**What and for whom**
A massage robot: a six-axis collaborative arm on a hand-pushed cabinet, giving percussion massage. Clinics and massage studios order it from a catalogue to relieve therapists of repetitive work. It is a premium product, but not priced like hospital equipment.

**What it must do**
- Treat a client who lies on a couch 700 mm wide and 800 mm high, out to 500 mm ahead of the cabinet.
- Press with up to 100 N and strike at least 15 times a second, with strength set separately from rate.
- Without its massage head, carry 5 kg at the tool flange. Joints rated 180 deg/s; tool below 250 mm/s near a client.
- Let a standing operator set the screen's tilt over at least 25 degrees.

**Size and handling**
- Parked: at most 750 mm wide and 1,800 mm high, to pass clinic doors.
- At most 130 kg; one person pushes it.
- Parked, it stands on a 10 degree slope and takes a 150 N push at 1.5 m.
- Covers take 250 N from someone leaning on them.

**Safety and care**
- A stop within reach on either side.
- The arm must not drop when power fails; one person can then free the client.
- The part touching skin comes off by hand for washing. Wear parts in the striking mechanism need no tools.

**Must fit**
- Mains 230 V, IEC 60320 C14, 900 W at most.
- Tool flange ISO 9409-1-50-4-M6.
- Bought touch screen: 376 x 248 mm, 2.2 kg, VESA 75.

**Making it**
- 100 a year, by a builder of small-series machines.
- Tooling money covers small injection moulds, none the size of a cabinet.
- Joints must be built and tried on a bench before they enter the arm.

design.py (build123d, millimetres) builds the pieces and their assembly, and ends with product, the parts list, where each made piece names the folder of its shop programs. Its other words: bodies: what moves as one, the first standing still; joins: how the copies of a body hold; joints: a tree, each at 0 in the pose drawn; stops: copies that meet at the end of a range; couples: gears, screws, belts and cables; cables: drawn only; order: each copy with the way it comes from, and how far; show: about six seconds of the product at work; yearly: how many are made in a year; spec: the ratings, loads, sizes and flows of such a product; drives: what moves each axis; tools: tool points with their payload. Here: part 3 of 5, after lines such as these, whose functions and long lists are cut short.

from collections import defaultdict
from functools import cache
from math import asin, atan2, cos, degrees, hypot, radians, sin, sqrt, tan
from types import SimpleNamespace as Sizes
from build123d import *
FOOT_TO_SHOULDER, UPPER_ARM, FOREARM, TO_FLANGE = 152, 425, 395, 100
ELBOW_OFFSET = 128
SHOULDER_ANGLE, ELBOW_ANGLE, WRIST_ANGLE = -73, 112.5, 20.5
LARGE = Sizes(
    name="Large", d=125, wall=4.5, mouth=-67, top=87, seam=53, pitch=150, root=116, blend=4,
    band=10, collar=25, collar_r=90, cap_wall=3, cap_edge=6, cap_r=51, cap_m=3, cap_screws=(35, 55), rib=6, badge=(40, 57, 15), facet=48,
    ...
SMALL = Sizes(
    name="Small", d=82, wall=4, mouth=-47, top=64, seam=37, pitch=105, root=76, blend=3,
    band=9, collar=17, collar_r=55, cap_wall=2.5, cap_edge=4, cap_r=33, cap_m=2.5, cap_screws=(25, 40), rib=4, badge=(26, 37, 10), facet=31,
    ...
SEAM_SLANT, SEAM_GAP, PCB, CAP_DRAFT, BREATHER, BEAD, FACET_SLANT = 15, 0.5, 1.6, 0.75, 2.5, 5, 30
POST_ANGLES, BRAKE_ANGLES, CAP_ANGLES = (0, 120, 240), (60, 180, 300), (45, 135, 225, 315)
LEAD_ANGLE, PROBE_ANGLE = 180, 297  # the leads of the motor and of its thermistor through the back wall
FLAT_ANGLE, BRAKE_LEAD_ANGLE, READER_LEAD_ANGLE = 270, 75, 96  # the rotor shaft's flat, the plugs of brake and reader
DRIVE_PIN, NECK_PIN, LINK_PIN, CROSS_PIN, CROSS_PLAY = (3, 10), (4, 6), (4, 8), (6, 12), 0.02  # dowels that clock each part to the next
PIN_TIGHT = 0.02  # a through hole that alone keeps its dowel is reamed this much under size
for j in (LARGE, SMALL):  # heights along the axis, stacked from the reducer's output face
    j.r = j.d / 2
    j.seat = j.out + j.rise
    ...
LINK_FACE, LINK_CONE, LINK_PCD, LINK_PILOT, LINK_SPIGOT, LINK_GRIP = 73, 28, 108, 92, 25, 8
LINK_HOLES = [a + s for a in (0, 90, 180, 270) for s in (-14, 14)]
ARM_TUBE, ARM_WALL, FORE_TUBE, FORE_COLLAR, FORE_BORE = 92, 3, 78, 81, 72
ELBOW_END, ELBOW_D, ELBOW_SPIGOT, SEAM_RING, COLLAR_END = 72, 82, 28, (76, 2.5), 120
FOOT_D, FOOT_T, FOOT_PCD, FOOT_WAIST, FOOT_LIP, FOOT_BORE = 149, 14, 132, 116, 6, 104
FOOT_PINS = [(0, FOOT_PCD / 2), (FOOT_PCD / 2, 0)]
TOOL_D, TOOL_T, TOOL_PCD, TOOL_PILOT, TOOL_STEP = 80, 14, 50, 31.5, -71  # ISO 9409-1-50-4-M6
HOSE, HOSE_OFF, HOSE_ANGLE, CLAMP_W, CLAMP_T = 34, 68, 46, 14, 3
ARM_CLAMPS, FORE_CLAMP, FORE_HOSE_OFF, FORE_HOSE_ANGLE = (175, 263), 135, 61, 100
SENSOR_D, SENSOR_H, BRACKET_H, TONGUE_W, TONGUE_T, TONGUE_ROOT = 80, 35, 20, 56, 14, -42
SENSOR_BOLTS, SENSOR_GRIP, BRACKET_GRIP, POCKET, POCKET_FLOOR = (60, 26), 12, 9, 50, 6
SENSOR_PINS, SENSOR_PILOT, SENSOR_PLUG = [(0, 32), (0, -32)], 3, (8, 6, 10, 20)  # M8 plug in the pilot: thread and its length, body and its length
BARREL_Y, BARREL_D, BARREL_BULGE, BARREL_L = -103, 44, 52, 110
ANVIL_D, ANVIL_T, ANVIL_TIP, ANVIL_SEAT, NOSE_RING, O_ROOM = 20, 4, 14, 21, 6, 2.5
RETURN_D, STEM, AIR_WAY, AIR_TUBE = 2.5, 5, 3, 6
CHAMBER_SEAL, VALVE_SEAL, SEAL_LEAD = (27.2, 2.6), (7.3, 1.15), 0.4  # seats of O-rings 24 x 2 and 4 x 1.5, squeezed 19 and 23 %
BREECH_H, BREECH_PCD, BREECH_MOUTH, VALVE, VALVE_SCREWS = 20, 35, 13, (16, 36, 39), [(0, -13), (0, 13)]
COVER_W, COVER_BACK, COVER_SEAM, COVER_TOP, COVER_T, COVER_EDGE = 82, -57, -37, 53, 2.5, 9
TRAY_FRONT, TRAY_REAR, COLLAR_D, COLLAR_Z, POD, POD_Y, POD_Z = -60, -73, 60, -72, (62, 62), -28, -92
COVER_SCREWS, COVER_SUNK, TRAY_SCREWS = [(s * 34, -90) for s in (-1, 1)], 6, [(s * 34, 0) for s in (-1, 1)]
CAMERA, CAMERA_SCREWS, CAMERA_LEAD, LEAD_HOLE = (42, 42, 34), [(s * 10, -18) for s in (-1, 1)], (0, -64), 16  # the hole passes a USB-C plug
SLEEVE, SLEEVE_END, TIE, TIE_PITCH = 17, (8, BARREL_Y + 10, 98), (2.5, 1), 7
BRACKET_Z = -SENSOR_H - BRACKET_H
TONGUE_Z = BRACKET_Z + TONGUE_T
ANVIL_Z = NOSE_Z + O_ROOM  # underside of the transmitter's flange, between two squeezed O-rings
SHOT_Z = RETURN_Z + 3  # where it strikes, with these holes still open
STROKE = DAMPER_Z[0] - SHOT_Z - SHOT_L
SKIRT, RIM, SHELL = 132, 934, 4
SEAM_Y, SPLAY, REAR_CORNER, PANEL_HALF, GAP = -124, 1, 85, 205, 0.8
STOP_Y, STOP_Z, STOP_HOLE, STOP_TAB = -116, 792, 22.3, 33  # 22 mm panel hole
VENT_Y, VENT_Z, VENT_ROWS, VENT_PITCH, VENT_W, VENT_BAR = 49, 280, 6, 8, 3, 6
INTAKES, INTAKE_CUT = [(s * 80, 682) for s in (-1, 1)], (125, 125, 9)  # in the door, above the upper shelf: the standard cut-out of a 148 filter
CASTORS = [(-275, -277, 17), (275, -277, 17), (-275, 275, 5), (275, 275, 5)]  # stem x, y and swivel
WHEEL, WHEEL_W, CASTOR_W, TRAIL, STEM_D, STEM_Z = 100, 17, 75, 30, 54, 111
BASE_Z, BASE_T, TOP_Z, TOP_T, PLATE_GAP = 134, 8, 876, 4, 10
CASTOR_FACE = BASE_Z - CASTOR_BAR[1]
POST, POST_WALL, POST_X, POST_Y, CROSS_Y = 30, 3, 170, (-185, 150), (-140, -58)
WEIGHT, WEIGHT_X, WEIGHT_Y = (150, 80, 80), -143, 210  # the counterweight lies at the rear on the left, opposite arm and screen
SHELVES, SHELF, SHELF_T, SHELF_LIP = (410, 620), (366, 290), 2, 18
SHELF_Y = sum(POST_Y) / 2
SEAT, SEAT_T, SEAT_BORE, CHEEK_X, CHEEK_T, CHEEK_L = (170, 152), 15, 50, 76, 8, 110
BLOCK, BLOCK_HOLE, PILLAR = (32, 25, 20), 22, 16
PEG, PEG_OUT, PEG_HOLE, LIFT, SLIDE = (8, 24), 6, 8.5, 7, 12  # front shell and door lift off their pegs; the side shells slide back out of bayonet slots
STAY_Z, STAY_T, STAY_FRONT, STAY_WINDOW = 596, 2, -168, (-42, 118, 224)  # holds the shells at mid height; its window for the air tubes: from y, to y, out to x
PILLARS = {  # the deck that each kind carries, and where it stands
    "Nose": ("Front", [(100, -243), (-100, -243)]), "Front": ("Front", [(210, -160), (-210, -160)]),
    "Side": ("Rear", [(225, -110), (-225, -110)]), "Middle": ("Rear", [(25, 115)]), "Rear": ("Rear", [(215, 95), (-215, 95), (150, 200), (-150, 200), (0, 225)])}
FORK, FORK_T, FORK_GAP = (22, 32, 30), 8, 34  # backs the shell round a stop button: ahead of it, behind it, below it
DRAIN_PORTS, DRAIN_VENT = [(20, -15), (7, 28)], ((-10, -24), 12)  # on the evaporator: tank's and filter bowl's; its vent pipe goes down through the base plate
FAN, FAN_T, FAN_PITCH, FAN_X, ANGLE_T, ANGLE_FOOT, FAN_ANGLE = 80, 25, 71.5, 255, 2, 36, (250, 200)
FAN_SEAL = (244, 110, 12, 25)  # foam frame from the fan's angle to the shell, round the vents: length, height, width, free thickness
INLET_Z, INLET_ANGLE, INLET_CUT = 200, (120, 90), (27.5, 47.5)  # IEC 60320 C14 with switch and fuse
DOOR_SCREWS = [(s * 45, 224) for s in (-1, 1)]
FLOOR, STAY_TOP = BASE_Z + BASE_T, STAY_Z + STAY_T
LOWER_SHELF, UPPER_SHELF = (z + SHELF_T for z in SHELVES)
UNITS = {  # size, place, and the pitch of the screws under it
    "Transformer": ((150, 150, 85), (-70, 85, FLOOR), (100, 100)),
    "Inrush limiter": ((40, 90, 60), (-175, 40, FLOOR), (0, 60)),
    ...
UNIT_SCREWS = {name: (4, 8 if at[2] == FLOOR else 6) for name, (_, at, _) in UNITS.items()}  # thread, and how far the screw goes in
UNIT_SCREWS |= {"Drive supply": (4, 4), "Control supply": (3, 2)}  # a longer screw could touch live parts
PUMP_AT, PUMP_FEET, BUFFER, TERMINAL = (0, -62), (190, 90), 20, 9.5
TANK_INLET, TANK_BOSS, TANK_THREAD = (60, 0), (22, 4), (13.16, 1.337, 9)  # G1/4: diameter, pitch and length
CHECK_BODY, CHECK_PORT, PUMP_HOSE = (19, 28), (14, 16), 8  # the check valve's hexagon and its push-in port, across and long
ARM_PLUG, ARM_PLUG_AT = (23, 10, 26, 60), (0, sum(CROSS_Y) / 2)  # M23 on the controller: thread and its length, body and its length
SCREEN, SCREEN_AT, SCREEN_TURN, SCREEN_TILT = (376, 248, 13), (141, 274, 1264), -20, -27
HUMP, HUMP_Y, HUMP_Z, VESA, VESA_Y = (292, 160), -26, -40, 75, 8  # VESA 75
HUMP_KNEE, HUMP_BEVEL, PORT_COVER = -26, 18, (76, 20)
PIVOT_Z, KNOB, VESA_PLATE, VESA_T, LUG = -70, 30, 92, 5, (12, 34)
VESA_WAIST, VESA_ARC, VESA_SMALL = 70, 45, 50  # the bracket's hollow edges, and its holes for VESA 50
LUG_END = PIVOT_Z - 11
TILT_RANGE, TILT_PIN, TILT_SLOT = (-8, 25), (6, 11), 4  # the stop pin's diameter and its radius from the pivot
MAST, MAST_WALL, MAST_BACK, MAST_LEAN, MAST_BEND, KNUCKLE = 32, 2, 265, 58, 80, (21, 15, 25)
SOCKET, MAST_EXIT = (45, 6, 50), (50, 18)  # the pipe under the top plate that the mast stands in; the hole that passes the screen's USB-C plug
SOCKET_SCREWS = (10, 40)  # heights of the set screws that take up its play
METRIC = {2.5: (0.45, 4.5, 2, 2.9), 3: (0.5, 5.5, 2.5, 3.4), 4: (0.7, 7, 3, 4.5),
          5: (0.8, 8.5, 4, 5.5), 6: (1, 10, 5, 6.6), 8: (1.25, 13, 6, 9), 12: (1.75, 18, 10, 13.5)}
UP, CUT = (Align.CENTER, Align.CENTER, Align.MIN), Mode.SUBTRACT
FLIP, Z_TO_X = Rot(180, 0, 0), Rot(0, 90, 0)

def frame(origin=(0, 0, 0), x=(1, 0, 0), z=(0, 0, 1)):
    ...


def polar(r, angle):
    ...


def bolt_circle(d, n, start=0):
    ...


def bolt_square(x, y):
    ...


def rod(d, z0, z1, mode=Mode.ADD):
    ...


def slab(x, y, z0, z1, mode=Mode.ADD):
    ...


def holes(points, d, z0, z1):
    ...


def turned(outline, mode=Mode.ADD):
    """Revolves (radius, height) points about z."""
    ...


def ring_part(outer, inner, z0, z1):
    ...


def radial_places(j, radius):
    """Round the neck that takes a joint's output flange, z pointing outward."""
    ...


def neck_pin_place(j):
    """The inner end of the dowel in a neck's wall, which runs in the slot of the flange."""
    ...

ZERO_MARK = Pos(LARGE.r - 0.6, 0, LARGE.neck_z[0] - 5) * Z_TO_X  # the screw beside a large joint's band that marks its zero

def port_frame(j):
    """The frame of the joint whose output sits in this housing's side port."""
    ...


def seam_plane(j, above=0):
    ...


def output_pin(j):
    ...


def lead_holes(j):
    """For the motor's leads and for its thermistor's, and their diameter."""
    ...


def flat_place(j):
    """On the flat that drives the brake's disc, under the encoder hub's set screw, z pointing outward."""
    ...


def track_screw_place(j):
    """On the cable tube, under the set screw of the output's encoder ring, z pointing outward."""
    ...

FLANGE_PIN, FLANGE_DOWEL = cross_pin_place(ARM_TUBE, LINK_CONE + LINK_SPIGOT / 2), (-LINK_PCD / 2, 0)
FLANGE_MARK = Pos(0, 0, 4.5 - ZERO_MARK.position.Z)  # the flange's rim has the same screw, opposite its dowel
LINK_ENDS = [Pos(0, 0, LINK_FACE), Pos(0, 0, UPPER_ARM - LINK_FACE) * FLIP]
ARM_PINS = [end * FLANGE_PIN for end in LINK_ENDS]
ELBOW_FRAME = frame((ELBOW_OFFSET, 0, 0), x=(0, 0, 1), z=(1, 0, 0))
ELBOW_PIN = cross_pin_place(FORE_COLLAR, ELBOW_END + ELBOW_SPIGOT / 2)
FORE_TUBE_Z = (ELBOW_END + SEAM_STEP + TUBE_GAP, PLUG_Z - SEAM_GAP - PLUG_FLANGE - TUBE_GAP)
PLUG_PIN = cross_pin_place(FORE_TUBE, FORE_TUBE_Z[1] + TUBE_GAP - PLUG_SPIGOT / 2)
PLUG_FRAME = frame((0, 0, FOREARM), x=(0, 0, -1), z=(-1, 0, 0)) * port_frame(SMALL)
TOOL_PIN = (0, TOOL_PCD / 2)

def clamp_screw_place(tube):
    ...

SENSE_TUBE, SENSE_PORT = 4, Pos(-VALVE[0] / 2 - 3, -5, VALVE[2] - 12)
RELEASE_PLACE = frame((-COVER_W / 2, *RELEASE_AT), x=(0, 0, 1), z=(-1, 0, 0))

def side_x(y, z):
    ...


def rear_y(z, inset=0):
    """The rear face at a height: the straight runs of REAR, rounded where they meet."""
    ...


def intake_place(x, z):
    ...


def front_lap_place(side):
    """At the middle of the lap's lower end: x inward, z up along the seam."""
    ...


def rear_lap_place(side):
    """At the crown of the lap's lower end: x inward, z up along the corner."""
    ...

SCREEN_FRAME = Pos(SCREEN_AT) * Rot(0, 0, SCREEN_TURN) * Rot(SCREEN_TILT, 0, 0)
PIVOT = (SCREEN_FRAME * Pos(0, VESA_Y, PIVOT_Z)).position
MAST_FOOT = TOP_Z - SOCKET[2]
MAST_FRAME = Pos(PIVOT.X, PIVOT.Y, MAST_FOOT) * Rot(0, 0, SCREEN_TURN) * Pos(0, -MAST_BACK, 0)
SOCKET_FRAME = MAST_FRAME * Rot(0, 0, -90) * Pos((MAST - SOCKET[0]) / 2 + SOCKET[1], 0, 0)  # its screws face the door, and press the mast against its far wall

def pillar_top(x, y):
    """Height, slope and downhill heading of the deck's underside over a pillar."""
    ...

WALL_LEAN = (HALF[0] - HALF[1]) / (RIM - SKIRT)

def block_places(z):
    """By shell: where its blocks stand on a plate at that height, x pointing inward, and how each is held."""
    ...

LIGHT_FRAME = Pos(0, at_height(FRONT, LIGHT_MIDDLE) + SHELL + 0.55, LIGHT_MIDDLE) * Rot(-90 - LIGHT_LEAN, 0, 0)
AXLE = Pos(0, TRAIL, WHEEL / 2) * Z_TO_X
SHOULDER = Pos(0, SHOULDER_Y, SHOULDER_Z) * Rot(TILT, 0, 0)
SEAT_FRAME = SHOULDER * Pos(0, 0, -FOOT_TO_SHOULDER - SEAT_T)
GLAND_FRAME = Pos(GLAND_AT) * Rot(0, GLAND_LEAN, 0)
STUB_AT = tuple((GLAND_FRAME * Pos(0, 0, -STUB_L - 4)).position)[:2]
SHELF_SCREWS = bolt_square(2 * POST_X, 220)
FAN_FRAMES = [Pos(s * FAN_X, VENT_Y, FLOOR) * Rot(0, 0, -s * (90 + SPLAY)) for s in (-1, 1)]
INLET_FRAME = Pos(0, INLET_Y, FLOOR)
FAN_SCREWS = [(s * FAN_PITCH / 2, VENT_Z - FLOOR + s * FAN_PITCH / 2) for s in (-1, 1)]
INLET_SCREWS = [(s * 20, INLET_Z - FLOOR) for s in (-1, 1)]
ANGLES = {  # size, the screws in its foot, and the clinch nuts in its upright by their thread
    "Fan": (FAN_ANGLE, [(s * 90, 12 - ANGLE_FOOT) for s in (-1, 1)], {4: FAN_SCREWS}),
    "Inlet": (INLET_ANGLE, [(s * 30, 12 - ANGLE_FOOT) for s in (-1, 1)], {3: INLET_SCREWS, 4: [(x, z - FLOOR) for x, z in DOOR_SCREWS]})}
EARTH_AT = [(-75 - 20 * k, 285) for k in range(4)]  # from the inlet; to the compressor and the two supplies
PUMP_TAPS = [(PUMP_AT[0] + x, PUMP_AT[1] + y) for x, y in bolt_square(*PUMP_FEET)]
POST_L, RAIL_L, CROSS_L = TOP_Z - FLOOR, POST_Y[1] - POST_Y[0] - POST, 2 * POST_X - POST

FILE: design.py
def make_fan_seal():
    """As the shell squeezes it, about the fan's axis on the angle's outer face, y up."""
    length, height, width, free = FAN_SEAL
    with BuildPart() as seal:
        with BuildSketch():
            RectangleRounded(length, height, width)
            Rectangle(length - 2 * width, height - 2 * width, mode=CUT)
        extrude(amount=free)
        split(bisect_by=Plane((0, 0, side_x(VENT_Y, VENT_Z) - SHELL - FAN_X), z_dir=(0, WALL_LEAN, 1)), keep=Keep.BOTTOM)
    return seal.part


# ======== Bought equipment. Terminals face +y, the arm controller's socket faces up
ARM_SOCKET = tuple(a - b for a, b in zip(ARM_PLUG_AT, UNITS["Arm controller"][1]))


def make_unit(name):
    (w, d, h), _, pitch = UNITS[name]
    with BuildPart() as unit:
        if name == "Transformer":
            slab(w, d, 0, 10)
            with BuildPart() as toroid:
                rod(w - 6, 10, h)
                fillet(toroid.edges().sort_by(Axis.Z)[-1], 20)
            rod(40, h - 8, h, CUT)
        elif name == "Air tank":
            with BuildPart() as vessel:
                with Locations((0, 0, h - d / 2)):
                    Cylinder(d / 2, w, rotation=(0, 90, 0))
                fillet(vessel.edges().filter_by(GeomType.CIRCLE), 35)
            with Locations(*bolt_square(*pitch)):
                slab(24, 60, 0, h - d + 15)
            slab(16, 16, 4, h - d + 2)  # the drain's elbow
            with Locations((*TANK_INLET, h + TANK_BOSS[1])):
                rod(TANK_BOSS[0], -2 * TANK_BOSS[1], 0)
                rod(TANK_THREAD[0], -TANK_THREAD[2] - 2, 0, CUT)
        elif name == "Drain valve":
            slab(w, d, 0, 24)
            slab(w - 10, d - 6, 24, h)
        elif name == "Evaporator":
            slab(w, d, 0, h)
            slab(w - 4, d - 4, 12, h - 2, CUT)
            with Locations(*DRAIN_PORTS):  # push-in ports in the lid, each over a sintered diffuser
                rod(12, h - 22, h + 8)
            for at, tube in zip(DRAIN_PORTS, (AIR_TUBE, SENSE_TUBE)):
                holes([at], tube, h - 18, h + 8)
            with Locations(DRAIN_VENT[0]):  # air, vapour and any overflow leave under the cart
                rod(DRAIN_VENT[1], -BASE_T - 4, h - 10)
                rod(DRAIN_VENT[1] - 2, -BASE_T - 4, h - 10, CUT)
        elif name == "Air regulator":
            slab(w, d, 0, 12)
            rod(w - 8, 12, 60)  # filter bowl
            slab(w, d - 20, 60, 95)
            slab(w - 10, d - 30, 95, h)  # proportional valve and pressure sensor
        else:
            slab(w, d, 0, h)
            with Locations((0, d / 2 - 6, 0)):  # the step that holds the terminals
                slab(w - 8, 12, 0.55 * h, h, CUT)
                with GridLocations(TERMINAL, 0, 2 * int((w - 15) / (2 * TERMINAL)) + 1, 1):
                    slab(7.5, 8, 0.55 * h, 0.55 * h + 12)
            with GridLocations(12, 0, int(w / 12) - 1, 1):  # cooling slots
                slab(4, d - 50, h - 2, h, CUT)
        if name == "Arm controller":
            with Locations(ARM_SOCKET):
                slab(30, 30, h - 2, h)
                rod(ARM_PLUG[0], h, h + ARM_PLUG[1] + 2)
        holes(bolt_square(*pitch), UNIT_SCREWS[name][0], 0, UNIT_SCREWS[name][1] + 1)
    return unit.part


def make_arm_plug():
    thread, reach, body, length = ARM_PLUG
    with BuildPart() as plug:
        rod(body, 0, length)
        chamfer(plug.edges().sort_by(Axis.Z)[-1], 4)
        rod(thread, 0, reach + 1, CUT)
    return plug.part


def make_compressor():
    with BuildPart() as pump:
        slab(PUMP_FEET[0] + 24, PUMP_FEET[1] + 24, 0, 4)
        slab(120, 60, 4, 20)
        with Locations(Pos(0, 0, 58) * Z_TO_X):
            rod(96, -80, 80)
        with Locations((-55, 0), (55, 0)):
            rod(54, 58, 130)
            with Locations(*[(0, 0, z) for z in (112, 120, 128)]):
                rod(66, 0, 3)
        slab(170, 60, 131, 150)
        holes(bolt_square(*PUMP_FEET), METRIC[6][3], 0, 4)
    return pump.part


def make_check_valve():
    """It keeps the tank's air in, and vents the compressor's head and hose when the flow stops."""
    (flats, body), (port, length) = CHECK_BODY, CHECK_PORT
    with BuildPart() as valve:
        with BuildSketch():
            RegularPolygon(flats / 2, 6, major_radius=False)
        extrude(amount=body)
        rod(TANK_THREAD[0], -TANK_THREAD[2], 0)
        rod(port, body, body + length)
        rod(PUMP_HOSE, body, body + length, CUT)
        with Locations(Pos(0, 0, body / 2) * Rot(90, 0, 0)):  # the vent's silencer
            rod(8, 0, flats / 2 + 6)
    return valve.part


def make_buffer():
    with BuildPart() as buffer:
        rod(BUFFER, 0, BUFFER)
        rod(6, -BASE_T - 2, 0)
        rod(6, BUFFER - 7, BUFFER, CUT)
    return buffer.part


def make_fan():
    with BuildPart() as fan:
        slab(FAN, FAN, 0, FAN_T)
        fillet(fan.edges().filter_by(Axis.Z), 4)
        rod(FAN - 4, 0, FAN_T, CUT)
        rod(32, 0, FAN_T - 2)
        with PolarLocations(FAN / 4 + 6, 4):
            slab(FAN / 2 - 14, 3, 0, 3)
        for k in range(7):
            with Locations(Rot(0, 0, k * 360 / 7) * Pos(25, 0, 13) * Rot(40, 0, 0)):
                Box(22, 18, 1.2)
        holes(bolt_square(FAN_PITCH, FAN_PITCH), METRIC[4][3], 0, FAN_T)
    return fan.part


def make_inlet():
    with BuildPart() as inlet:
        slab(50, 51.5, 0, 3)
        slab(INLET_CUT[0] - 0.6, INLET_CUT[1] - 0.6, -28, 0)
        with Locations((0, -12)):
            slab(23, 17, -14, 3, CUT)
            with Locations((-7, -2), (7, -2), (0, 2)):
                slab(2, 4, -14, -1)
        with Locations((0, 15)):
            slab(19, 12, 3, 7)
        with Locations(*[(x, 0, 3) for x, _ in INLET_SCREWS]):
            CounterSinkHole(METRIC[3][3] / 2, 1.12 * 3 + 0.1, 3, 90)
    return inlet.part


def make_earth_tag():
    with BuildPart() as tag:
        rod(9, 0, 1)
        with Locations((8, 0)):
            slab(12, 5, 0, 1)
        with Locations((12, 0)):
            slab(6, 5, 0, 4)
        rod(4.3, 0, 1, CUT)
    return tag.part


def make_toothed_washer():
    with BuildPart() as washer:
        add(ring_part(8, 4.3, 0, 0.5))
        with PolarLocations(4, 8):
            slab(2, 1, 0, 0.5, CUT)
    return washer.part

# ======== Screen
def make_screen():
    w, d, t = SCREEN
    with BuildPart() as screen:
        with BuildSketch():
            RectangleRounded(w, d, 9)
        extrude(amount=-t)
        chamfer(screen.edges().group_by(Axis.Z)[0], 5)
        for z, less in ((-t, -1), (HUMP_KNEE, 0), (HUMP_Z, HUMP_BEVEL)):
            with BuildSketch(Plane.XY.offset(z)):
                with Locations((0, HUMP_Y)):
                    RectangleRounded(HUMP[0] - 2 * less, HUMP[1] - less / 3, 4)
        loft(ruled=True)
        with BuildPart() as cover:  # over its sockets
            with Locations((0, HUMP_Y + (HUMP[1] + PORT_COVER[1]) / 2 + 1)):
                slab(*PORT_COVER, HUMP_Z, -t)
            fillet(cover.edges().filter_by(Axis.Y).group_by(Axis.Z)[0], 6)
        slab(w - 28, d - 44, -0.5, 0, CUT)
        with GridLocations(w - 8, d - 44, 2, 2):  # pads at the corners
            slab(8, 18, -t, -2)
        holes(bolt_square(w - 36, d - 24) + bolt_square(w - 28, d - 80), 5, -t, 2 - t)  # the screws of its back
        with Locations((0, VESA_Y)):
            holes(bolt_square(VESA, VESA), 4, HUMP_Z, HUMP_Z + 8)
        for s in (-1, 1):  # loudspeaker and cooling holes
            with Locations((s * 76, -10)):
                holes([(0, 0), *bolt_circle(16, 6), *bolt_circle(32, 12), *bolt_circle(48, 18)], 3, HUMP_Z, HUMP_Z + 1.5)
            holes([(s * (76 + 7 * (k % 4 - 1.5)), -71 - 7 * (k // 4)) for k in range(16)], 3, HUMP_Z, HUMP_Z + 1.5)
            for x in (6, 12):
                holes([(s * (HUMP[0] / 2 - x), HUMP_Y + 7 * (k - 9.5)) for k in range(20)], 3, HUMP_Z, HUMP_KNEE + 3 - 0.8 * x)
    return screen.part


TILT_AXIS_ON_SCREEN = Pos(0, VESA_Y, PIVOT_Z) * Z_TO_X


def tilt_slot():
    """The arc that the stop pin runs in, seen along the pivot."""
    with BuildSketch(mode=Mode.PRIVATE) as slot:
        with BuildLine(mode=Mode.PRIVATE):
            path = CenterArc((0, 0), TILT_PIN[1], 90 - TILT_RANGE[1], TILT_RANGE[1] - TILT_RANGE[0])
        SlotArc(path, TILT_PIN[0] + 0.2)
    return slot.sketch


def vesa_plan():
    with BuildSketch(mode=Mode.PRIVATE) as outline:
        RectangleRounded(VESA_PLATE, VESA_PLATE, 8)
        with PolarLocations(VESA_WAIST / 2 + VESA_ARC, 4):
            Circle(VESA_ARC, mode=CUT)
    return outline.sketch


VESA_HOLES = bolt_square(VESA, VESA) + bolt_square(VESA_SMALL, VESA_SMALL)


def make_vesa_bracket():
    """In the screen's frame."""
    with BuildPart() as bracket:
        extrude(Pos(0, VESA_Y, HUMP_Z) * vesa_plan(), amount=VESA_T, dir=(0, 0, -1))
        with Locations((LUG[0] / 2, VESA_Y)):
            slab(*LUG, LUG_END, HUMP_Z - VESA_T)
        with Locations((0, VESA_Y)):
            holes(VESA_HOLES, METRIC[4][3], HUMP_Z - VESA_T, HUMP_Z)
        with Locations(TILT_AXIS_ON_SCREEN):
            rod(8.2, 0, LUG[0], CUT)
        extrude(TILT_AXIS_ON_SCREEN * tilt_slot(), amount=TILT_SLOT, dir=(1, 0, 0), mode=CUT)
    return bracket.part


def make_knob():
    with BuildPart() as knob:
        rod(KNOB, 4, 18)
        fillet(knob.edges().sort_by(Axis.Z)[-1], 2)
        with PolarLocations(KNOB / 2 + 1, 14):
            rod(3.5, 4, 18, CUT)
        rod(18, 0, 4)
        rod(8, -25, 0)
    return knob.part


MAST_RUN = (MAST_BACK - MAST_BEND * (1 - cos(radians(MAST_LEAN)))) / sin(radians(MAST_LEAN)) - KNUCKLE[0]
MAST_RISE = PIVOT.Z - MAST_FOOT - MAST_BEND * sin(radians(MAST_LEAN)) - (MAST_RUN + KNUCKLE[0]) * cos(radians(MAST_LEAN))
KNUCKLE_FRAME = Pos(PIVOT) * Rot(0, 0, SCREEN_TURN) * Rot(-MAST_LEAN, 0, 0)
KNUCKLE_FRAME_ON_MAST = MAST_FRAME.inverse() * KNUCKLE_FRAME


def make_mast():
    with BuildPart() as mast:
        with BuildLine(Plane.YZ):
            Line((0, 0), (0, MAST_RISE))
            bend = JernArc((0, MAST_RISE), (0, 1), MAST_BEND, -MAST_LEAN)
            PolarLine(bend @ 1, MAST_RUN, 90 - MAST_LEAN)
        with BuildSketch():
            Circle(MAST / 2)
            Circle(MAST / 2 - MAST_WALL, mode=CUT)
        sweep()
        with Locations(Pos(0, 0, SOCKET[2] / 2) * Rot(90, 0, 0)):
            rod(METRIC[6][3], -MAST, MAST, CUT)
        with Locations(KNUCKLE_FRAME_ON_MAST * Pos(0, 0, -KNUCKLE[0] - MAST_EXIT[0]) * Rot(90, 0, 0)):
            rod(MAST_EXIT[1], 0, MAST, CUT)
    return mast.part


def make_bush(hole, length, bore):  # rubber, a little larger than its hole
    with BuildPart() as bush:
        rod(1.025 * hole, -length, 0)
        rod(hole + 4, 0, 2)
        rod(bore, -length, 2, CUT)
    return bush.part


def make_mast_socket():
    with BuildPart() as socket:
        add(ring_part(SOCKET[0], SOCKET[0] - 2 * SOCKET[1], 0, SOCKET[2]))
        with Locations(Pos(0, 0, SOCKET[2] / 2) * Z_TO_X):
            rod(METRIC[6][3], -MAST, 0, CUT)
            rod(6, 0, MAST, CUT)
        with Locations(*[Pos(0, 0, z) * Z_TO_X for z in SOCKET_SCREWS]):
            rod(6, -MAST, 0, CUT)
    return socket.part


def knuckle_outline():
    under, over, plug = KNUCKLE
    r = MAST / 2 - MAST_WALL - 0.1
    return [(0, -under - plug), (r - 1, -under - plug), (r, 1 - under - plug), (r, -under), (MAST / 2, -under), (MAST / 2, over - 3), (MAST / 2 - 3, over), (0, over)]


KNUCKLE_STEP = 1 - KNUCKLE[0]
KNUCKLE_PIN = Rot(MAST_LEAN + SCREEN_TILT, 0, 0) * Pos(0, TILT_PIN[1], 0) * Z_TO_X


def make_knuckle():
    with BuildPart() as knuckle:
        turned(knuckle_outline())
        with Locations((MAST / 2, 0)):
            slab(MAST, 2 * MAST, KNUCKLE_STEP, KNUCKLE[1], CUT)
        with Locations(Z_TO_X):
            rod(8, -MAST, 0, CUT)
        with Locations(KNUCKLE_PIN):
            rod(TILT_PIN[0] - PIN_TIGHT, -MAST, 0, CUT)
    return knuckle.part


# ======== Where every copy stands, what carries it, and the order in which it goes in
PLACES, BODIES = defaultdict(list), defaultdict(list)
JOINS, JOINTS, COUPLES, DRIVES, CABLES = [], [], [], [], []
X, Y, Z, HOME = Vector(1, 0, 0), Vector(0, 1, 0), Vector(0, 0, 1), Location()
LOCKED = ", thread lock"


def put(piece, body, *places):
    names = [f"{piece}-{len(PLACES[piece]) + k + 1}" for k in range(len(places))]
    PLACES[piece] += places
    BODIES[body] += names
    return names


def point(at, p=(0, 0, 0)):
    return [round(v, 4) for v in (at * Pos(*p)).position]


def heading(at, way):
    return [round(v, 6) for v in (at * Pos(Vector(way).normalized())).position - at.position]


def step(copies, at=HOME, way=Z, travel=60):
    return {"put": copies, "from": heading(at, way), "travel": travel}


def group(name, steps, at=HOME, way=Z, travel=150):
    return [{"group": name, "steps": steps}, step(["@" + name], at, way, travel)]


def join(how, first, others):
    JOINS.extend([first[0], other, how] for other in others)


def drive_in(piece, body, places, together=12, room=2, lock=False):
    """Screws, each along its own axis from room above its hole; those that share a direction go in at one step."""
    ways, travel = defaultdict(list), float(piece.rpartition("x")[2]) + room
    for place in places:
        ways[tuple(round(v, 4) for v in heading(place, Z))] += put(piece + LOCKED * lock, body, place)
    return [{"put": names[k:k + together], "from": list(way), "travel": travel} for way, names in ways.items() for k in range(0, len(names), together)]


def screws(m, length, body, at, points, z, under=False, lock=True, **how):
    return drive_in(f"Cap screw M{m}x{length}", body, [at * Pos(x, y, z) * (FLIP if under else HOME) for x, y in points], lock=lock, **how)


def hinge(name, on, moves, at, span=None, **more):
    JOINTS.append({"name": name, "type": "hinge", "on": on, "moves": moves, "at": point(at), "axis": heading(at, Z), **({"range": span} if span else {}), **more})


def via(body, at, p, way):
    return [body, point(at, p), heading(at, way)]


def backward(way):
    return [[body, p, [-v for v in d]] for body, p, d in reversed(way)]


def cable(d, finish, way):
    CABLES.append({"d": d, "finish": finish, "through": way})


def routed(corners, radius, body="frame", at=HOME):
    """Straight runs between corners, rounded to a radius."""
    p = [Vector(c) for c in corners]
    runs = [(b - a).normalized() for a, b in zip(p, p[1:])]
    way = [via(body, at, p[0], runs[0])]
    for corner, a, b in zip(p[1:], runs, runs[1:]):
        back = radius * tan(radians(a.get_angle(b)) / 2)
        way += [via(body, at, corner - a * back, a), via(body, at, corner + b * back, b)]
    return way + [via(body, at, p[-1], runs[-1])]


def flowing(points, first=None, last=None):
    """(body, point) pairs; each gets the direction of the arc through it and its neighbours."""
    p = [Vector(q) for _, q in points]
    chords = [b - a for a, b in zip(p, p[1:])]
    ways = [chords[0], *(a / a.length ** 2 + b / b.length ** 2 for a, b in zip(chords, chords[1:])), chords[-1]]
    ways[0], ways[-1] = Vector(first or ways[0]), Vector(last or ways[-1])
    return [via(body, HOME, q, way) for (body, q), way in zip(points, ways)]


UPPER = SHOULDER * Pos(LARGE.pitch, 0, 0) * Rot(SHOULDER_ANGLE, 0, 0)
FORE = UPPER * Pos(-ELBOW_OFFSET, 0, UPPER_ARM) * Rot(ELBOW_ANGLE, 0, 0)
WRIST = FORE * Pos(SMALL.pitch, 0, FOREARM) * Rot(WRIST_ANGLE, 0, 0)
J1 = SHOULDER
J2 = UPPER * frame(x=Z, z=X)
J3 = UPPER * frame((0, 0, UPPER_ARM), x=-Z, z=X)
J4 = FORE * frame((0, 0, FOREARM), x=-Z, z=-X)
J5 = WRIST * frame(x=-X, z=-Z)
J6 = WRIST * frame((0, 0, SMALL.pitch), x=-Z, z=Y)
HEAD = WRIST * frame((0, -TO_FLANGE, SMALL.pitch), x=X, z=Y)
RATINGS = {"Large": {"rated": 67, "peak": 150}, "Small": {"rated": 24, "peak": 40}}
RATIO = 100
REVERSED = ("base", "shoulder", "wrist 1")  # a rotor turns against its reducer's output; these joints count the other way, as the case is what moves or the module faces left


CLOSING = []  # the caps go on last, when the bus is threaded and plugged


def dowels(size, into, body, *places):
    """Pressed in, m6. One that is shut in or set in epoxy sits in H7, drawn size for size"""
    pins = put(f"Dowel {size[0]}x{size[1]}", body, *places)
    join("press", into, pins)
    return pins


def neck_pin(j, neck, at, body):
    place = at * neck_pin_place(j)
    return step(dowels(NECK_PIN, neck, body, place), place, Z, 10)


def cross_pin(spigot, place, body):
    return step(dowels(CROSS_PIN, spigot, body, place * Pos(0, 0, -CROSS_PIN[1])), place, Z, 20)


def signal_plug(j, angle):
    return polar(0.42 * j.board, angle)


def joint_leads(j, at, body):
    """Motor, thermistor, brake and encoder leads: straight up into their plugs under the board."""
    ((x, y), probe), _ = lead_holes(j)
    for k, (colour, (dx, dy)) in enumerate(zip(("red", "yellow", "black"), bolt_circle(1.2 * j.wire, 3, 60)), -1):
        way = ((x + dx, y + dy, j.stack_z + j.stack + j.coil), (x + dx, y + dy, j.brake_z + 2), (-j.motor_plug, -3.5 * k, j.board_z - 8.5))
        cable(j.wire, colour + " plastic", [via(body, at, p, Z) for p in way])
    for k in (-1, 1):
        way = [(probe[0] + k / 2, probe[1], z) for z in (j.stack_z + j.stack + j.coil, j.brake_z + 2)] + [(*signal_plug(j, PROBE_ANGLE + k), j.board_z - 3)]
        cable(0.8, "blue plastic", [via(body, at, p, Z) for p in way])
    for colour, a in (("red", BRAKE_LEAD_ANGLE - 1), ("black", BRAKE_LEAD_ANGLE + 1)):
        cable(1, colour + " plastic", [via(body, at, p, Z) for p in ((*polar(j.brake / 2 - 1.2, a), j.brake_top), (*signal_plug(j, a), j.board_z - 3))])
    edge, plug, z = polar(j.track / 2 + 3, READER_LEAD_ANGLE), signal_plug(j, READER_LEAD_ANGLE), j.reader_z + PCB / 2
    cable(1.5, "white plastic", routed([(*edge, z), (*plug, z), (*plug, j.board_z - 3)], 4.6, body, at))


def module(axis, j, at, own, out_at, out, housing):
    """One joint: the drive is built and tried on the bench and slid into its housing from the mouth. Two set screws free the encoders, and it comes apart again."""
    rotor = axis + " rotor"

    def part(piece, body, place=at):
        return put(f"{j.name} {piece}", body, place)

    def bearing(piece, z, outer_on, inner_on):
        return part(piece + " outer ring", outer_on, at * Pos(0, 0, z)), part(piece + " inner ring", inner_on, at * Pos(0, 0, z))
    case, disc, wave = part("reducer case", own), part("reducer output", out, out_at), part("wave generator", rotor)
    shaft, magnets, can, stator = part("rotor shaft", rotor), part("rotor", rotor), part("motor can", own), part("stator", own) + part("windings", own)
    (outer, inner), (tube_outer, tube_inner) = bearing("bearing", j.bearing_z, own, rotor), bearing("tube bearing", j.tube_bearing_z, rotor, out)
    brake, hub, track = part("brake", own) + part("brake disc", rotor), part("encoder hub", rotor), part("motor encoder ring", rotor)
    posts = [polar(j.post_r, a) for a in POST_ANGLES]
    lower, upper = [put(f"Standoff M{j.post_m}x{length}", own, *[at * Pos(x, y, z) for x, y in posts]) for length, z in zip(j.posts, (j.brake_z, j.reader_z + PCB))]
    can_pin = dowels(DRIVE_PIN, can, own, at * Pos(j.pcd / 2, 0, j.seat + (j.can_t - DRIVE_PIN[1]) / 2))
    drive = [step(case + disc + wave, at), step(shaft, at), *screws(j.in_m, j.hub_l, rotor, at, bolt_circle(j.in_pcd, j.in_n), j.input + j.hub), step(magnets, at, Z, 70),
             step(outer + inner, at), step(part("wave washer", own, at * Pos(0, 0, j.washer_z)), at),
             *group(axis + " stator", [step(can, at), step(can_pin, at, -Z, 20), step(stator, at, -Z, 80)], at, Z, 110),
             step(brake, at), *screws(j.brake_m, j.brake_l, own, at, [polar(j.brake_pcd / 2, a) for a in BRAKE_ANGLES], j.brake_top),
             *group(axis + " encoder hub", [step(hub, at), step(tube_outer + tube_inner, at), step(track, at)], at, Z, 40),
             *drive_in("Set screw M2.5x4", rotor, [at * flat_place(j) * Pos(0, 0, 4)], lock=True), step(lower, at), step(part("encoder reader", own), at), step(upper, at)]
    shell, flange, tube = put(housing, own, at), part("output flange", out, out_at), part("cable tube", out, out_at)
    flange_pin = dowels(DRIVE_PIN, flange, out, out_at * Pos(*output_pin(j), j.out - 4))
    steps = [step(shell, at), *([] if housing == "Arm housing" else [neck_pin(j, shell, at * port_frame(j), own)]),
             *group(axis + " drive", drive, at, -Z, 160), *screws(j.m, j.flange_l, own, at, bolt_circle(j.pcd, j.n, 180 / j.n), j.seat - j.ft, True),
             *group(axis + " output", [step(flange, at), step(flange_pin, at), step(tube, at)], at, -Z, 160),
             *screws(j.m, j.out_l, out, out_at, bolt_circle(j.out_pcd, j.n), j.spigot_end, True), step(part("output encoder ring", out), at),
             *drive_in("Set screw M2.5x4", out, [at * track_screw_place(j) * Pos(0, 0, 4)], lock=True),
             step(part("drive board", own, at * frame((0, 0, j.board_z + PCB), x=-Y, z=-Z)), at), *screws(j.post_m, 6, own, at, posts, j.board_z + PCB)]
    if j is LARGE:
        steps += drive_in("Countersunk screw M3x6", own, [at * port_frame(j) * ZERO_MARK], lock=True)
    gasket = part("cap gasket", own, at * seam_plane(j).location)
    CLOSING.extend([step(gasket, at, Z, 70), step(part("cap", own), at, Z, 70)])
    for length, lugs in zip(j.cap_screws, (j.lugs[::3], j.lugs[1:3])):
        CLOSING.extend(screws(j.cap_m, length, own, at, [lug[:2] for lug in lugs], j.screw_z, lock=False))
    for first, other in ((shaft, magnets), (hub, track), (can, stator[:1]), (flange, tube), (shell, gasket)):  # retaining compound; the gasket sticks by itself
        join("glue", first, other)
    join("press", shaft, inner)
    join("press", hub, tube_outer)
    hinge(rotor, own, rotor, at)
    COUPLES.append({"follows": rotor, "drive": axis, "ratio": RATIO if axis in REVERSED else -RATIO, "between": wave + disc, "unit": True})
    DRIVES.append({"joint": axis, "by": stator[:1] + magnets, **RATINGS[j.name], "speed": 180, "brake": True})
    joint_leads(j, at, own)
    return steps


def seam(j, at, body):
    """The ring of screws that holds an output flange in its neck, and the band that hides them."""
    band = put(f"{j.name} seam band", body, at)
    return [*drive_in(f"Countersunk screw M{j.radial_m}x{j.radial_l}", body, [at * p for p in radial_places(j, j.neck / 2 - 0.2)], lock=True),
            {"put": band, "in_place": "opened"}]  # it is closed, waits on the housing beside the seam and is stretched back over the screws


BUS = [  # 0 V and 48 V go to a board's power plug, the CAN pair and the 24 V pair to its signal plug; each has its lane in a tube and in a port
    Sizes(colour="black", d=2, plug=0, pin=-2.5, tube=(1.4, -2.6), port=1.4), Sizes(colour="red", d=2, plug=0, pin=2.5, tube=(-1.4, -2.6), port=3.8),
    Sizes(colour="grey", d=2.4, plug=1, pin=2, tube=(1, 0.5), port=-1.4), Sizes(colour="yellow", d=2.4, plug=1, pin=-2, tube=(1, 3.3), port=-4.2)]
BUS_HEIGHT = 2.6  # of the contacts over the board


def tube_way(j, at, own, out, s, from_mouth=True):
    """Up the cable tube, in which the strand twists as the joint turns, and over the board into its plug."""
    (x, y), top = j.bus_plugs["tube"][s.plug], j.board_z + PCB + BUS_HEIGHT
    end = (x + 2, y - s.pin) if s.plug else (x - s.pin, y - 2)
    return [via(out, at, (*s.tube, j.tube_z[0] + (1 if from_mouth else 45)), Z), *routed([(*s.tube, j.tube_z[1] - 4), (*s.tube, top), (*end, top)], 3.1 * s.d, own, at)]


def port_way(j, at, own, s):
    """In by the port, up beside the motor can, and over the board's edge into its plug."""
    r, beside, (x, y), top = 3.1 * s.d, j.can / 2 + 1.7, j.bus_plugs["port"][s.plug], j.board_z + PCB + BUS_HEIGHT
    return [via(own, at, (beside + r, s.port, 0), -X), via(own, at, (beside, s.port, r), Z), via(own, at, (beside, s.port, j.brake_z), Z),
            *routed([(j.riser[0], y + s.pin, top - r - 1), (j.riser[0], y + s.pin, top), (x - 2, y + s.pin, top)], r, own, at)]


# ---- Frame
base, top = put("Base plate", "frame", Pos(0, 0, BASE_Z)), put("Top plate", "frame", Pos(0, 0, TOP_Z))
posts = put("Post", "frame", *[Pos(s * POST_X, y, FLOOR + POST_L / 2) * Rot(90, 0, 0) for s in (-1, 1) for y in POST_Y])
weight = put("Counterweight", "frame", Pos(WEIGHT_X, WEIGHT_Y, FLOOR))
castor_bars = put("Castor bar", "frame", *[Pos(0, y, CASTOR_FACE) for y in (CASTORS[0][1], CASTORS[2][1])])
ORDER = [step(base), step(castor_bars, HOME, -Z), step(posts), step(weight)]
join("weld", base, castor_bars + posts + weight)  # MIG
join("weld", top, posts)
top_rails = []
for k, s in enumerate((-1, 1)):
    rails = put("Shelf rail", "frame", *[Pos(s * POST_X, SHELF_Y, z - POST / 2) for z in SHELVES])
    top_rails += put("Top rail", "frame", Pos(s * POST_X, SHELF_Y, TOP_Z - POST / 2))
    stay = put("Shell stay", "frame", Pos(0, 0, STAY_Z) if s > 0 else Pos(0, 0, STAY_TOP) * Rot(0, 180, 0))
    ORDER += [step(rails + top_rails[-1:], HOME, X * s), step(stay, HOME, X * s + Y)]
    join("weld", stay, [rails[1], posts[2 * k + 1]])
    for post in posts[2 * k:2 * k + 2]:
        join("weld", [post], rails + top_rails[-1:])
cross = put("Cross rail", "frame", *[Pos(0, y, TOP_Z - POST / 2) * Rot(0, 0, 90) for y in CROSS_Y])
for rail in cross:
    join("weld", [rail], top_rails + top)
cheeks = put("Seat cheek", "frame", *[frame((s * CHEEK_X - CHEEK_T / 2, 0, TOP_Z + TOP_T), x=Y, z=X) for s in (-1, 1)])
STOP_FRAMES = [frame((s * side_x(STOP_Y, STOP_Z), STOP_Y, STOP_Z), x=(s * tan(radians(SPLAY)), 1, 0), z=(s, -tan(radians(SPLAY)), WALL_LEAN)) for s in (1, -1)]
seat, stub, mast_socket = put("Arm seat", "frame", SEAT_FRAME), put("Hose stub", "frame", GLAND_FRAME), put("Mast socket", "frame", SOCKET_FRAME)
forks = put("Stop fork", "frame", STOP_FRAMES[0] * Pos(0, 0, -SHELL - PLATE_GAP), STOP_FRAMES[1] * Pos(0, 0, FORK_T - SHELL - PLATE_GAP) * FLIP)
bush = put("Plate bush", "frame", Pos(*STUB_AT, TOP_Z) * FLIP)
join("weld", top, cheeks + stub + mast_socket + forks)
join("weld", seat, cheeks)
join("press", top, bush)  # rubber, pushed in by hand like the mast's grommet
ORDER += [step(cross), step(top), step(cheeks), step(seat, SEAT_FRAME), step(stub), step(mast_socket, HOME, -Z), step(forks[:1], HOME, X), step(forks[1:], HOME, -X), step(bush, HOME, -Z, 20)]

# ---- Castors
for k, (x, y, swivel) in enumerate(CASTORS):
    at, name = Pos(x, y, 0) * Rot(0, 0, swivel), f"castor {k + 1}"
    tyres = put("Castor tyre", name + " wheels", *[at * AXLE * Pos(0, 0, s * (CASTOR_W - WHEEL_W) / 2) for s in (-1, 1)])
    ORDER.append(step(put("Castor stem", "frame", at) + put("Castor hood", name, at) + put("Castor wheels", name + " wheels", at * AXLE) + tyres, HOME, -Z, 30))
    hinge(name, "frame", name, at * Pos(0, 0, STEM_Z))
    hinge(name + " wheels", name, name + " wheels", at * AXLE)


# ---- Equipment
def fit_units(level, under):
    steps = []
    for name, (_, at, pitch) in UNITS.items():
        if at[2] == level:
            m, depth = UNIT_SCREWS[name]
            steps += [step(put(name, "frame", Pos(at))), *screws(m, under + depth, "frame", Pos(at), bolt_square(*pitch), -under, True)]
    return steps


def fit_angle(kind, at):
    """The angle gets its nuts and its fan or inlet on the bench. A fan stands inside and blows out through its seal."""
    (_, foot, clinched), side = ANGLES[kind], 1 if kind == "Fan" else -1
    angle = put(f"{kind} angle", "frame", at)
    nuts = [nut for m, points in clinched.items() for nut in put(f"Clinch nut M{m}", "frame", *[at * Pos(x, min(0, side * ANGLE_T), z) * Rot(-90 * side, 0, 0) for x, z in points])]
    join("press", angle, nuts)
    steps, outside = [step(angle), step(nuts, at, Y * side, 10)], at * frame((0, 0, (VENT_Z if kind == "Fan" else INLET_Z) - FLOOR), x=-X, z=Y)
    if kind == "Fan":
        inside, seal = outside * Pos(0, 0, -ANGLE_T) * Rot(0, 180, 0), put("Fan seal", "frame", outside)
        join("glue", angle, seal)
        steps += [step(put("Fan", "frame", inside), inside), *screws(4, 30, "frame", inside, [(x, z + FLOOR - VENT_Z) for x, z in FAN_SCREWS], FAN_T, lock=False), step(seal, outside)]
    else:
        steps += [step(put("Mains inlet", "frame", outside), outside), *drive_in("Countersunk screw M3x8", "frame", [outside * Pos(x, 0, 3) for x, _ in INLET_SCREWS])]
    return [*group(angle[0], steps, HOME, Z, 60), *screws(4, 8, "frame", at, foot, ANGLE_T)]


TANK_PORT_Z = UNITS["Air tank"][0][2] + TANK_BOSS[1]
CHECK_FRAME = Pos(UNITS["Air tank"][1]) * Pos(*TANK_INLET, TANK_PORT_Z)
ORDER += [*fit_units(FLOOR, BASE_T), step(put("Check valve", "frame", CHECK_FRAME))]
ORDER += [step(put("Rubber buffer", "frame", *[Pos(x, y, FLOOR) for x, y in PUMP_TAPS])), step(put("Compressor", "frame", Pos(*PUMP_AT, FLOOR + BUFFER))),
          *screws(6, 10, "frame", HOME, PUMP_TAPS, FLOOR + BUFFER + 4), step(put("Toothed washer", "frame", *[Pos(x, y, FLOOR) for x, y in EARTH_AT])),
          step(put("Earth tag", "frame", *[Pos(x, y, FLOOR + 0.5) * Rot(0, 0, -90) for x, y in EARTH_AT])),
          *screws(4, 8, "frame", HOME, EARTH_AT, FLOOR + 1.5, lock=False)]
ORDER += [*fit_angle("Fan", FAN_FRAMES[0]), *fit_angle("Fan", FAN_FRAMES[1]), *fit_angle("Inlet", INLET_FRAME)]
for name, level in zip(("Lower shelf", "Upper shelf"), SHELVES):
    at = Pos(0, SHELF_Y, level)
    ORDER += [{"group": name, "steps": [step(put(name, "frame", at)), *fit_units(level + SHELF_T, SHELF_T)]}, {"put": ["@" + name], "path": [[0, 0, 8], [420, 0, 0]]},
              *screws(3, 6, "frame", at, SHELF_SCREWS, SHELF_T, together=2, room=20)]

# ---- The arm's foot and the deck
foot = put("Arm foot", "frame", J1)
ORDER += [step(dowels(PEG, seat, "frame", *[SEAT_FRAME * Pos(x, y, SEAT_T - 13) for x, y in FOOT_PINS]), J1), *group("foot", [step(foot, J1), neck_pin(LARGE, foot, J1, "frame")], J1, Z, 60),
          *screws(8, 25, "frame", J1, bolt_circle(FOOT_PCD, 4, 45), FOOT_T - FOOT_TO_SHOULDER, together=1)]


def fit_deck(side, way):
    deck, spots = put(f"{side} deck", "frame", HOME), [(kind, x, y) for kind, (under, places) in PILLARS.items() if under == side for x, y in places]
    pillars = [put(f"{kind} pillar", "frame", Pos(x, y, TOP_Z + TOP_T) * Rot(0, 0, pillar_top(x, y)[2]))[0] for kind, x, y in spots]
    join("glue", deck, pillars)
    return [*group(f"{side} deck", [step(deck), step(pillars, HOME, -Z)], HOME, way, 200), *drive_in("Tapping screw 4.2x16", "frame", [Pos(x, y, TOP_Z) * FLIP for _, x, y in spots])]


mast, knuckle = put("Screen mast", "frame", MAST_FRAME), put("Screen knuckle", "frame", KNUCKLE_FRAME)
tilt_pin = dowels(CROSS_PIN, knuckle, "frame", KNUCKLE_FRAME * KNUCKLE_PIN * Pos(0, 0, -8.5))
MAST_HOLE = KNUCKLE_FRAME * Pos(0, 0, -KNUCKLE[0] - MAST_EXIT[0])
grommet = put("Grommet", "frame", MAST_HOLE * Rot(90, 0, 0) * Pos(0, 0, MAST / 2))
join("weld", mast, knuckle)
bush = put("Plate bush", "frame", MAST_FRAME * FLIP)
join("press", mast, grommet + bush)
ORDER += [*fit_deck("Rear", Z), *group("mast", [step(mast), step(knuckle, KNUCKLE_FRAME), step(tilt_pin, KNUCKLE_FRAME, X), step(grommet, MAST_HOLE, -Y, 15)], HOME, Z, 200), step(bush, HOME, -Z, 20),
          *screws(6, 45, "frame", SOCKET_FRAME * Pos(0, 0, SOCKET[2] / 2) * Z_TO_X, [(0, 0)], -SOCKET[0] / 2, True),
          *drive_in("Set screw M6x6", "frame", [MAST_FRAME * Pos(0, MAST / 2 + 6, z) * Rot(-90, 0, 0) for z in SOCKET_SCREWS], lock=True)]

# ---- Arm, built on the bench and set on its foot
O2, O3, O4, O5 = J1 * port_frame(LARGE), FORE * ELBOW_FRAME, J5 * port_frame(SMALL), J6 * port_frame(SMALL)
ARM = [*module("base", LARGE, J1, "shoulder", J1, "frame", "Base housing"),
       *group("shoulder joint", module("shoulder", LARGE, J2, "upper arm", O2, "shoulder", "Arm housing"), J2), *seam(LARGE, O2, "shoulder")]
ENDS = [UPPER * end for end in LINK_ENDS]
flanges, tube = put("Upper arm flange", "upper arm", *ENDS), put("Upper arm tube", "upper arm", UPPER)
join("glue", tube, flanges)  # epoxy on the spigots; the cross pins go in before it sets
pins = [pin for flange, end, place in zip(flanges, ENDS, ARM_PINS) for pin in (
    cross_pin([flange], UPPER * place, "upper arm"), step(dowels(LINK_PIN, [flange], "upper arm", end * Pos(*FLANGE_DOWEL, -LINK_PIN[1] / 2)), end, -Z, 10))]
ARM_CLAMP_FRAMES = [UPPER * Pos(0, 0, z) * Rot(0, 0, HOSE_ANGLE) for z in ARM_CLAMPS]
FORE_CLAMP_FRAME = FORE * Pos(0, 0, FORE_CLAMP) * Rot(0, 0, FORE_HOSE_ANGLE)
clamps = put("Upper arm hose clamp", "upper arm", *ARM_CLAMP_FRAMES)
join("clamp", tube, clamps)
LINK_POINTS = [polar(LINK_PCD / 2, a) for a in LINK_HOLES]
ARM += [*group("upper arm", [step(tube), step(clamps[:1], UPPER, -Z, 100), step(clamps[1:], UPPER, Z, 100), step(flanges[:1], UPPER, -Z), step(flanges[1:], UPPER), *pins,
                            *drive_in("Countersunk screw M3x6", "upper arm", [end * FLANGE_MARK * ZERO_MARK for end in ENDS], lock=True)], UPPER),
        *screws(4, 16, "upper arm", ENDS[0], LINK_POINTS, LINK_GRIP, together=2, room=20),
        *group("elbow joint", module("elbow", LARGE, J3, "upper arm", O3, "forearm", "Arm housing"), UPPER),
        *screws(4, 16, "upper arm", ENDS[1], LINK_POINTS, LINK_GRIP, together=2, room=20),
        *drive_in("Tapping screw 2.9x19", "upper arm", [at * clamp_screw_place(ARM_TUBE) for at in ARM_CLAMP_FRAMES])]
O_FORE = FORE * PLUG_FRAME
elbow, tube, plug = put("Elbow", "forearm", FORE), put("Forearm tube", "forearm", FORE), put("Forearm plug", "forearm", O_FORE)
clamp = put("Forearm hose clamp", "forearm", FORE_CLAMP_FRAME)
join("glue", tube, elbow + plug)
join("clamp", tube, clamp)
ARM += [*group("forearm", [step(elbow), neck_pin(LARGE, elbow, O3, "forearm"), step(put("Elbow seam ring", "forearm", FORE * Pos(0, 0, (ELBOW_END + FORE_TUBE_Z[0]) / 2)), FORE),
                           step(tube, FORE), step(clamp, FORE, Z, 180), step(plug, FORE), cross_pin(elbow, FORE * ELBOW_PIN, "forearm"), cross_pin(plug, FORE * PLUG_PIN, "forearm"),
                           *drive_in("Tapping screw 2.9x19", "forearm", [FORE_CLAMP_FRAME * clamp_screw_place(FORE_TUBE)])], O3, -Z),
        *seam(LARGE, O3, "forearm"), *drive_in("Countersunk screw M3x6", "forearm", [O3 * ZERO_MARK], lock=True),
        *group("wrist 1 joint", module("wrist 1", SMALL, J4, "forearm", O4, "wrist 1", "Wrist housing"), FORE), *seam(SMALL, O_FORE, "forearm"),
        *group("wrist 2 joint", module("wrist 2", SMALL, J5, "wrist 1", O5, "wrist 2", "Wrist housing"), O4, -Z), *seam(SMALL, O4, "wrist 1"),
        *group("wrist 3 joint", module("wrist 3", SMALL, J6, "wrist 2", HEAD * Pos(0, 0, TO_FLANGE), "head", "Wrist housing"), O5, -Z), *seam(SMALL, O5, "wrist 2")]
ARM_PLUG_FRAME = Pos(*ARM_PLUG_AT, UPPER_SHELF + UNITS["Arm controller"][0][2] + 2)
ORDER += [*group("arm", ARM, J1), *seam(LARGE, J1, "frame"), step(put("Arm plug", "frame", ARM_PLUG_FRAME), HOME, Z, 20), *fit_deck("Front", -Y)]
O6 = HEAD * Pos(0, 0, TO_FLANGE)
# The joints themselves turn 175 degrees each way; these are the controller's safe limits on the cart. The head's tubes hold wrist 3 to 120, the hose holds the base
# to 90 on the right, and on the left the base ends at 30, where the shoulder's housing still leaves a finger 28 to the cabinet's rim.
# The controller also keeps the arm off cabinet and hose and 25 from the screen, the tool under 250 mm/s, and the flange within 0.45 m of the cart's middle sideways. Forward it ends
# where the weight of arm and load asks the shoulder's rated torque: with the head, 0.6 m ahead of the cabinet. A board stops its joint at 110 C in the winding or 90 at the bridge.
hinge("base", "frame", "shoulder", J1, [-30, 90])

hinge("shoulder", "shoulder", "upper arm", J2, [-175 - SHOULDER_ANGLE, 175 - SHOULDER_ANGLE])
hinge("elbow", "upper arm", "forearm", J3, [-160 - ELBOW_ANGLE, 160 - ELBOW_ANGLE])
hinge("wrist 1", "forearm", "wrist 1", J4 * FLIP, [-175 - WRIST_ANGLE, 175 - WRIST_ANGLE])
hinge("wrist 2", "wrist 1", "wrist 2", J5, [-175, 175])
hinge("wrist 3", "wrist 2", "head", J6, [-120, 120])

# ---- Head
GUN, VALVE_Z = HEAD * Pos(0, BARREL_Y, 0), TONGUE_Z + BREECH_H
flange = put("Tool flange", "head", O6)
ORDER += [*group("tool flange", [step(flange), neck_pin(SMALL, flange, O6, "head")], HEAD, -Z, 60), *seam(SMALL, O6, "head"),
          step(dowels(CROSS_PIN, flange, "head", HEAD * Pos(*TOOL_PIN, -6)), HEAD, -Z),
          *group("sensor", [step(put("Force sensor", "head", HEAD)), step(put("Sensor plug", "head", HEAD * Pos(0, 0, SENSOR_PILOT)), HEAD, Z, 10)], HEAD, -Z, 60),
          *screws(6, 20, "head", HEAD, bolt_circle(TOOL_PCD, 4, 45), -SENSOR_GRIP, True)]
breech, guide, barrel, tip = put("Breech", "head", GUN), put("Guide tube", "head", GUN), put("Barrel", "head", GUN), put("Soft tip", "head", GUN)
shot, anvil = put("Projectile", "projectile", GUN), put("Transmitter", "head", GUN)
magnet, damper = put("Breech magnet", "head", GUN), put("Damper", "head", GUN)
cushions = put("Transmitter O-ring", "head", *[GUN * Pos(0, 0, z) for z in (ANVIL_Z + ANVIL_T + O_ROOM / 2, ANVIL_Z - O_ROOM / 2)])
join("glue", magnet, breech)
join("glue", guide, damper)
bracket, nose = put("Head bracket", "head", HEAD), put("Nose ring", "head", GUN)
join("snap", tip, nose)
RELEASE_FRAME = HEAD * RELEASE_PLACE
JOINTS.append({"name": "brake release", "type": "slide", "on": "head", "moves": "release button", "at": point(RELEASE_FRAME, (0, 0, 2)), "axis": heading(RELEASE_FRAME, -Z), "range": [0, 2.5]})
ORDER += [*group("applicator", [
    step(bracket), step(dowels(LINK_PIN, bracket, "head", *[HEAD * Pos(x, y, -SENSOR_H - LINK_PIN[1] / 2) for x, y in SENSOR_PINS]), HEAD, Z, 10),
    step(put("Camera", "head", HEAD), HEAD, -Z), *screws(3, 10, "head", HEAD, CAMERA_SCREWS, BRACKET_Z + POCKET_FLOOR),
    step(breech, GUN), *screws(4, 30, "head", GUN, bolt_circle(BREECH_PCD, 4, 45), VALVE_Z), step(magnet, GUN, -Z),
    step(put("Chamber O-ring", "head", GUN * Pos(0, 0, BRACKET_Z - CHAMBER_SEAL[1] / 2)), GUN, -Z, 30),
    step(put("Valve O-ring", "head", GUN * Pos(0, 0, VALVE_Z - VALVE_SEAL[1] / 2)), GUN),
    step(put("Shot valve", "head", GUN * Pos(0, 0, VALVE_Z)), GUN), *screws(3, 45, "head", GUN, VALVE_SCREWS, VALVE_Z + VALVE[2])], HEAD, -Z),
    *screws(5, 16, "head", HEAD, bolt_square(*SENSOR_BOLTS), -SENSOR_H - BRACKET_GRIP, True),
    step(put("Head tray", "head", HEAD), HEAD, -Z), *screws(3, 20, "head", HEAD, TRAY_SCREWS, TRAY_REAR + 4, True),
    *group("head cover", [step(put("Head cover", "head", HEAD)), step(put("Release button", "head", RELEASE_FRAME) + put("Release button cap", "release button", RELEASE_FRAME), RELEASE_FRAME, Z, 40),
                          step(put("Release button nut", "head", RELEASE_FRAME * Pos(0, 0, 2 - COVER_T)), RELEASE_FRAME, -Z, 36)], HEAD, Z, 80),
    *drive_in("Tapping screw 2.9x25", "head", [HEAD * Pos(x, y, TRAY_FRONT + COVER_SUNK) * FLIP for x, y in COVER_SCREWS]),
    *group("barrel", [step(barrel), step(cushions[:1], GUN, -Z), step(anvil, GUN, -Z), step(cushions[1:], GUN, -Z), step(nose, GUN, -Z), step(tip, GUN, -Z),
                      *group("guide tube", [step(guide, GUN), step(damper, GUN), step(shot, GUN, -Z)], GUN, Z, 120)], GUN, -Z, 60), *CLOSING,
    {"put": put("Cable tie", "head", *[HEAD * Pos(SLEEVE_END) * Pos(0, 0, 2.5 + k * TIE_PITCH) for k in range(2)]), "in_place": "tied"}]
# At 4 bar the projectile strikes at about 20 m/s, up to 20 times a second; the air in the chamber, which the bleed holds under 0.3 bar, throws it back at 7 m/s.
JOINTS.append({"name": "shot", "type": "slide", "on": "head", "moves": "projectile", "at": point(GUN, (0, 0, SHOT_Z)), "axis": heading(GUN, Z), "range": [0, STROKE],
               "holds_by": "load"})  # air moves it. It lies here as assembled; after the first pulse the magnet keeps it up between shots
STOPS = [{"joint": "shot", "at": 0, "between": shot + anvil}, {"joint": "shot", "at": STROKE, "between": shot + damper}]

# ---- Screen, gland and shells
bracket, gland = put("Screen bracket", "screen", SCREEN_FRAME), put("Hose gland", "frame", GLAND_FRAME)
TILT_AXIS = SCREEN_FRAME * TILT_AXIS_ON_SCREEN
ORDER += [*group("screen", [step(put("Touch screen", "screen", SCREEN_FRAME)), step(bracket, SCREEN_FRAME, -Z),
                            *screws(4, 12, "screen", SCREEN_FRAME * Pos(0, VESA_Y, 0), bolt_square(VESA, VESA), HUMP_Z - VESA_T, True, lock=False)], TILT_AXIS, Z, 40),
          step(put("Screen knob", "frame", TILT_AXIS * Pos(0, 0, LUG[0])), TILT_AXIS, Z, 30), step(gland, GLAND_FRAME, Z, 15)]
hinge("screen tilt", "frame", "screen", TILT_AXIS, TILT_RANGE, holds_by=bracket + knuckle)
STOPS += [{"joint": "screen tilt", "at": end, "between": bracket + tilt_pin} for end in TILT_RANGE]
for name, way in (("Front skirt seal", -Y), ("Rear skirt seal", Y)):
    seal = put(name, "frame", HOME)
    join("glue", base, seal)
    ORDER.append({"put": seal, "in_place": "wound"})
for name, way in (("Front shell", -Y), ("Right shell", X), ("Left shell", -X), ("Rear panel", Y)):
    shell, places = put(name, "frame", HOME), [place for z in (FLOOR, STAY_TOP, TOP_Z + TOP_T) for place in block_places(z)[name]]
    screwed, hung = ([place for place, held in places if (held == "screw") == wanted] for wanted in (True, False))
    blocks = [put("Door block" if name == "Rear panel" and place.position.Z == STAY_TOP else "Peg block", "frame", place)[0] for place in hung]
    pegs = put(f"Dowel {PEG[0]}x{PEG[1]}", "frame", *[place * Pos(BLOCK_HOLE, 0, -PEG_OUT) for place in hung])
    for block, peg in zip(blocks, pegs):
        join("glue", [block], [peg])
    blocks += put("Shell block", "frame", *screwed)
    join("glue", shell, blocks)
    steps = [step(shell), step(blocks, HOME, -way), step(pegs, HOME, -Z, 20)]
    if way.X:
        laps = put("Front lap", "frame", front_lap_place(way.X)) + put("Rear lap", "frame", rear_lap_place(way.X))
        join("glue", shell, laps)
        steps.insert(1, step(laps, HOME, -way - Y, 20))
    if name == "Rear panel":
        for x, z in INTAKES:
            at = intake_place(x, z)
            intake = put("Intake filter", "frame", at)
            join("snap", intake, shell)
            steps.append(step(intake + put("Filter mat", "frame", at), at, Z, 30))
    if name == "Front shell":
        pane, bar = put("Light diffuser", "frame", LIGHT_FRAME), put("Light bar", "frame", LIGHT_FRAME)
        join("glue", pane, shell + bar)
        steps += [step(pane, LIGHT_FRAME), step(bar, LIGHT_FRAME)]
        for at in STOP_FRAMES:
            steps += [step(put("Stop button", "frame", at) + put("Stop button head", "frame", at), at), step(put("Stop contacts", "frame", at), at, -Z)]
    ORDER += [{"group": name, "steps": steps}, {"put": ["@" + name], "path": [[0, SLIDE, 0] if way.X else [0, 0, LIFT], list(way * 250)]}]
    for place in screwed:  # from inside, by the side or the rear that is still open
        side = X if place.position.X > 0 else -X
        way_in = [-side * 70, Y * 300] if way.X else [Y * 40, side * 200]
        ORDER.append({"put": put("Cap screw M4x25", "frame", place * Pos(BLOCK_HOLE, 0, BLOCK[2])), "path": [list(move) for move in (Z * (90 if way.X else 30), *way_in)]})
ORDER += drive_in("Button screw M4x10", "frame", [frame((x, rear_y(z - 3.8), z), z=Y) for x, z in DOOR_SCREWS])


def copies(piece, name):
    return [place * piece for place in PLACES[name]]
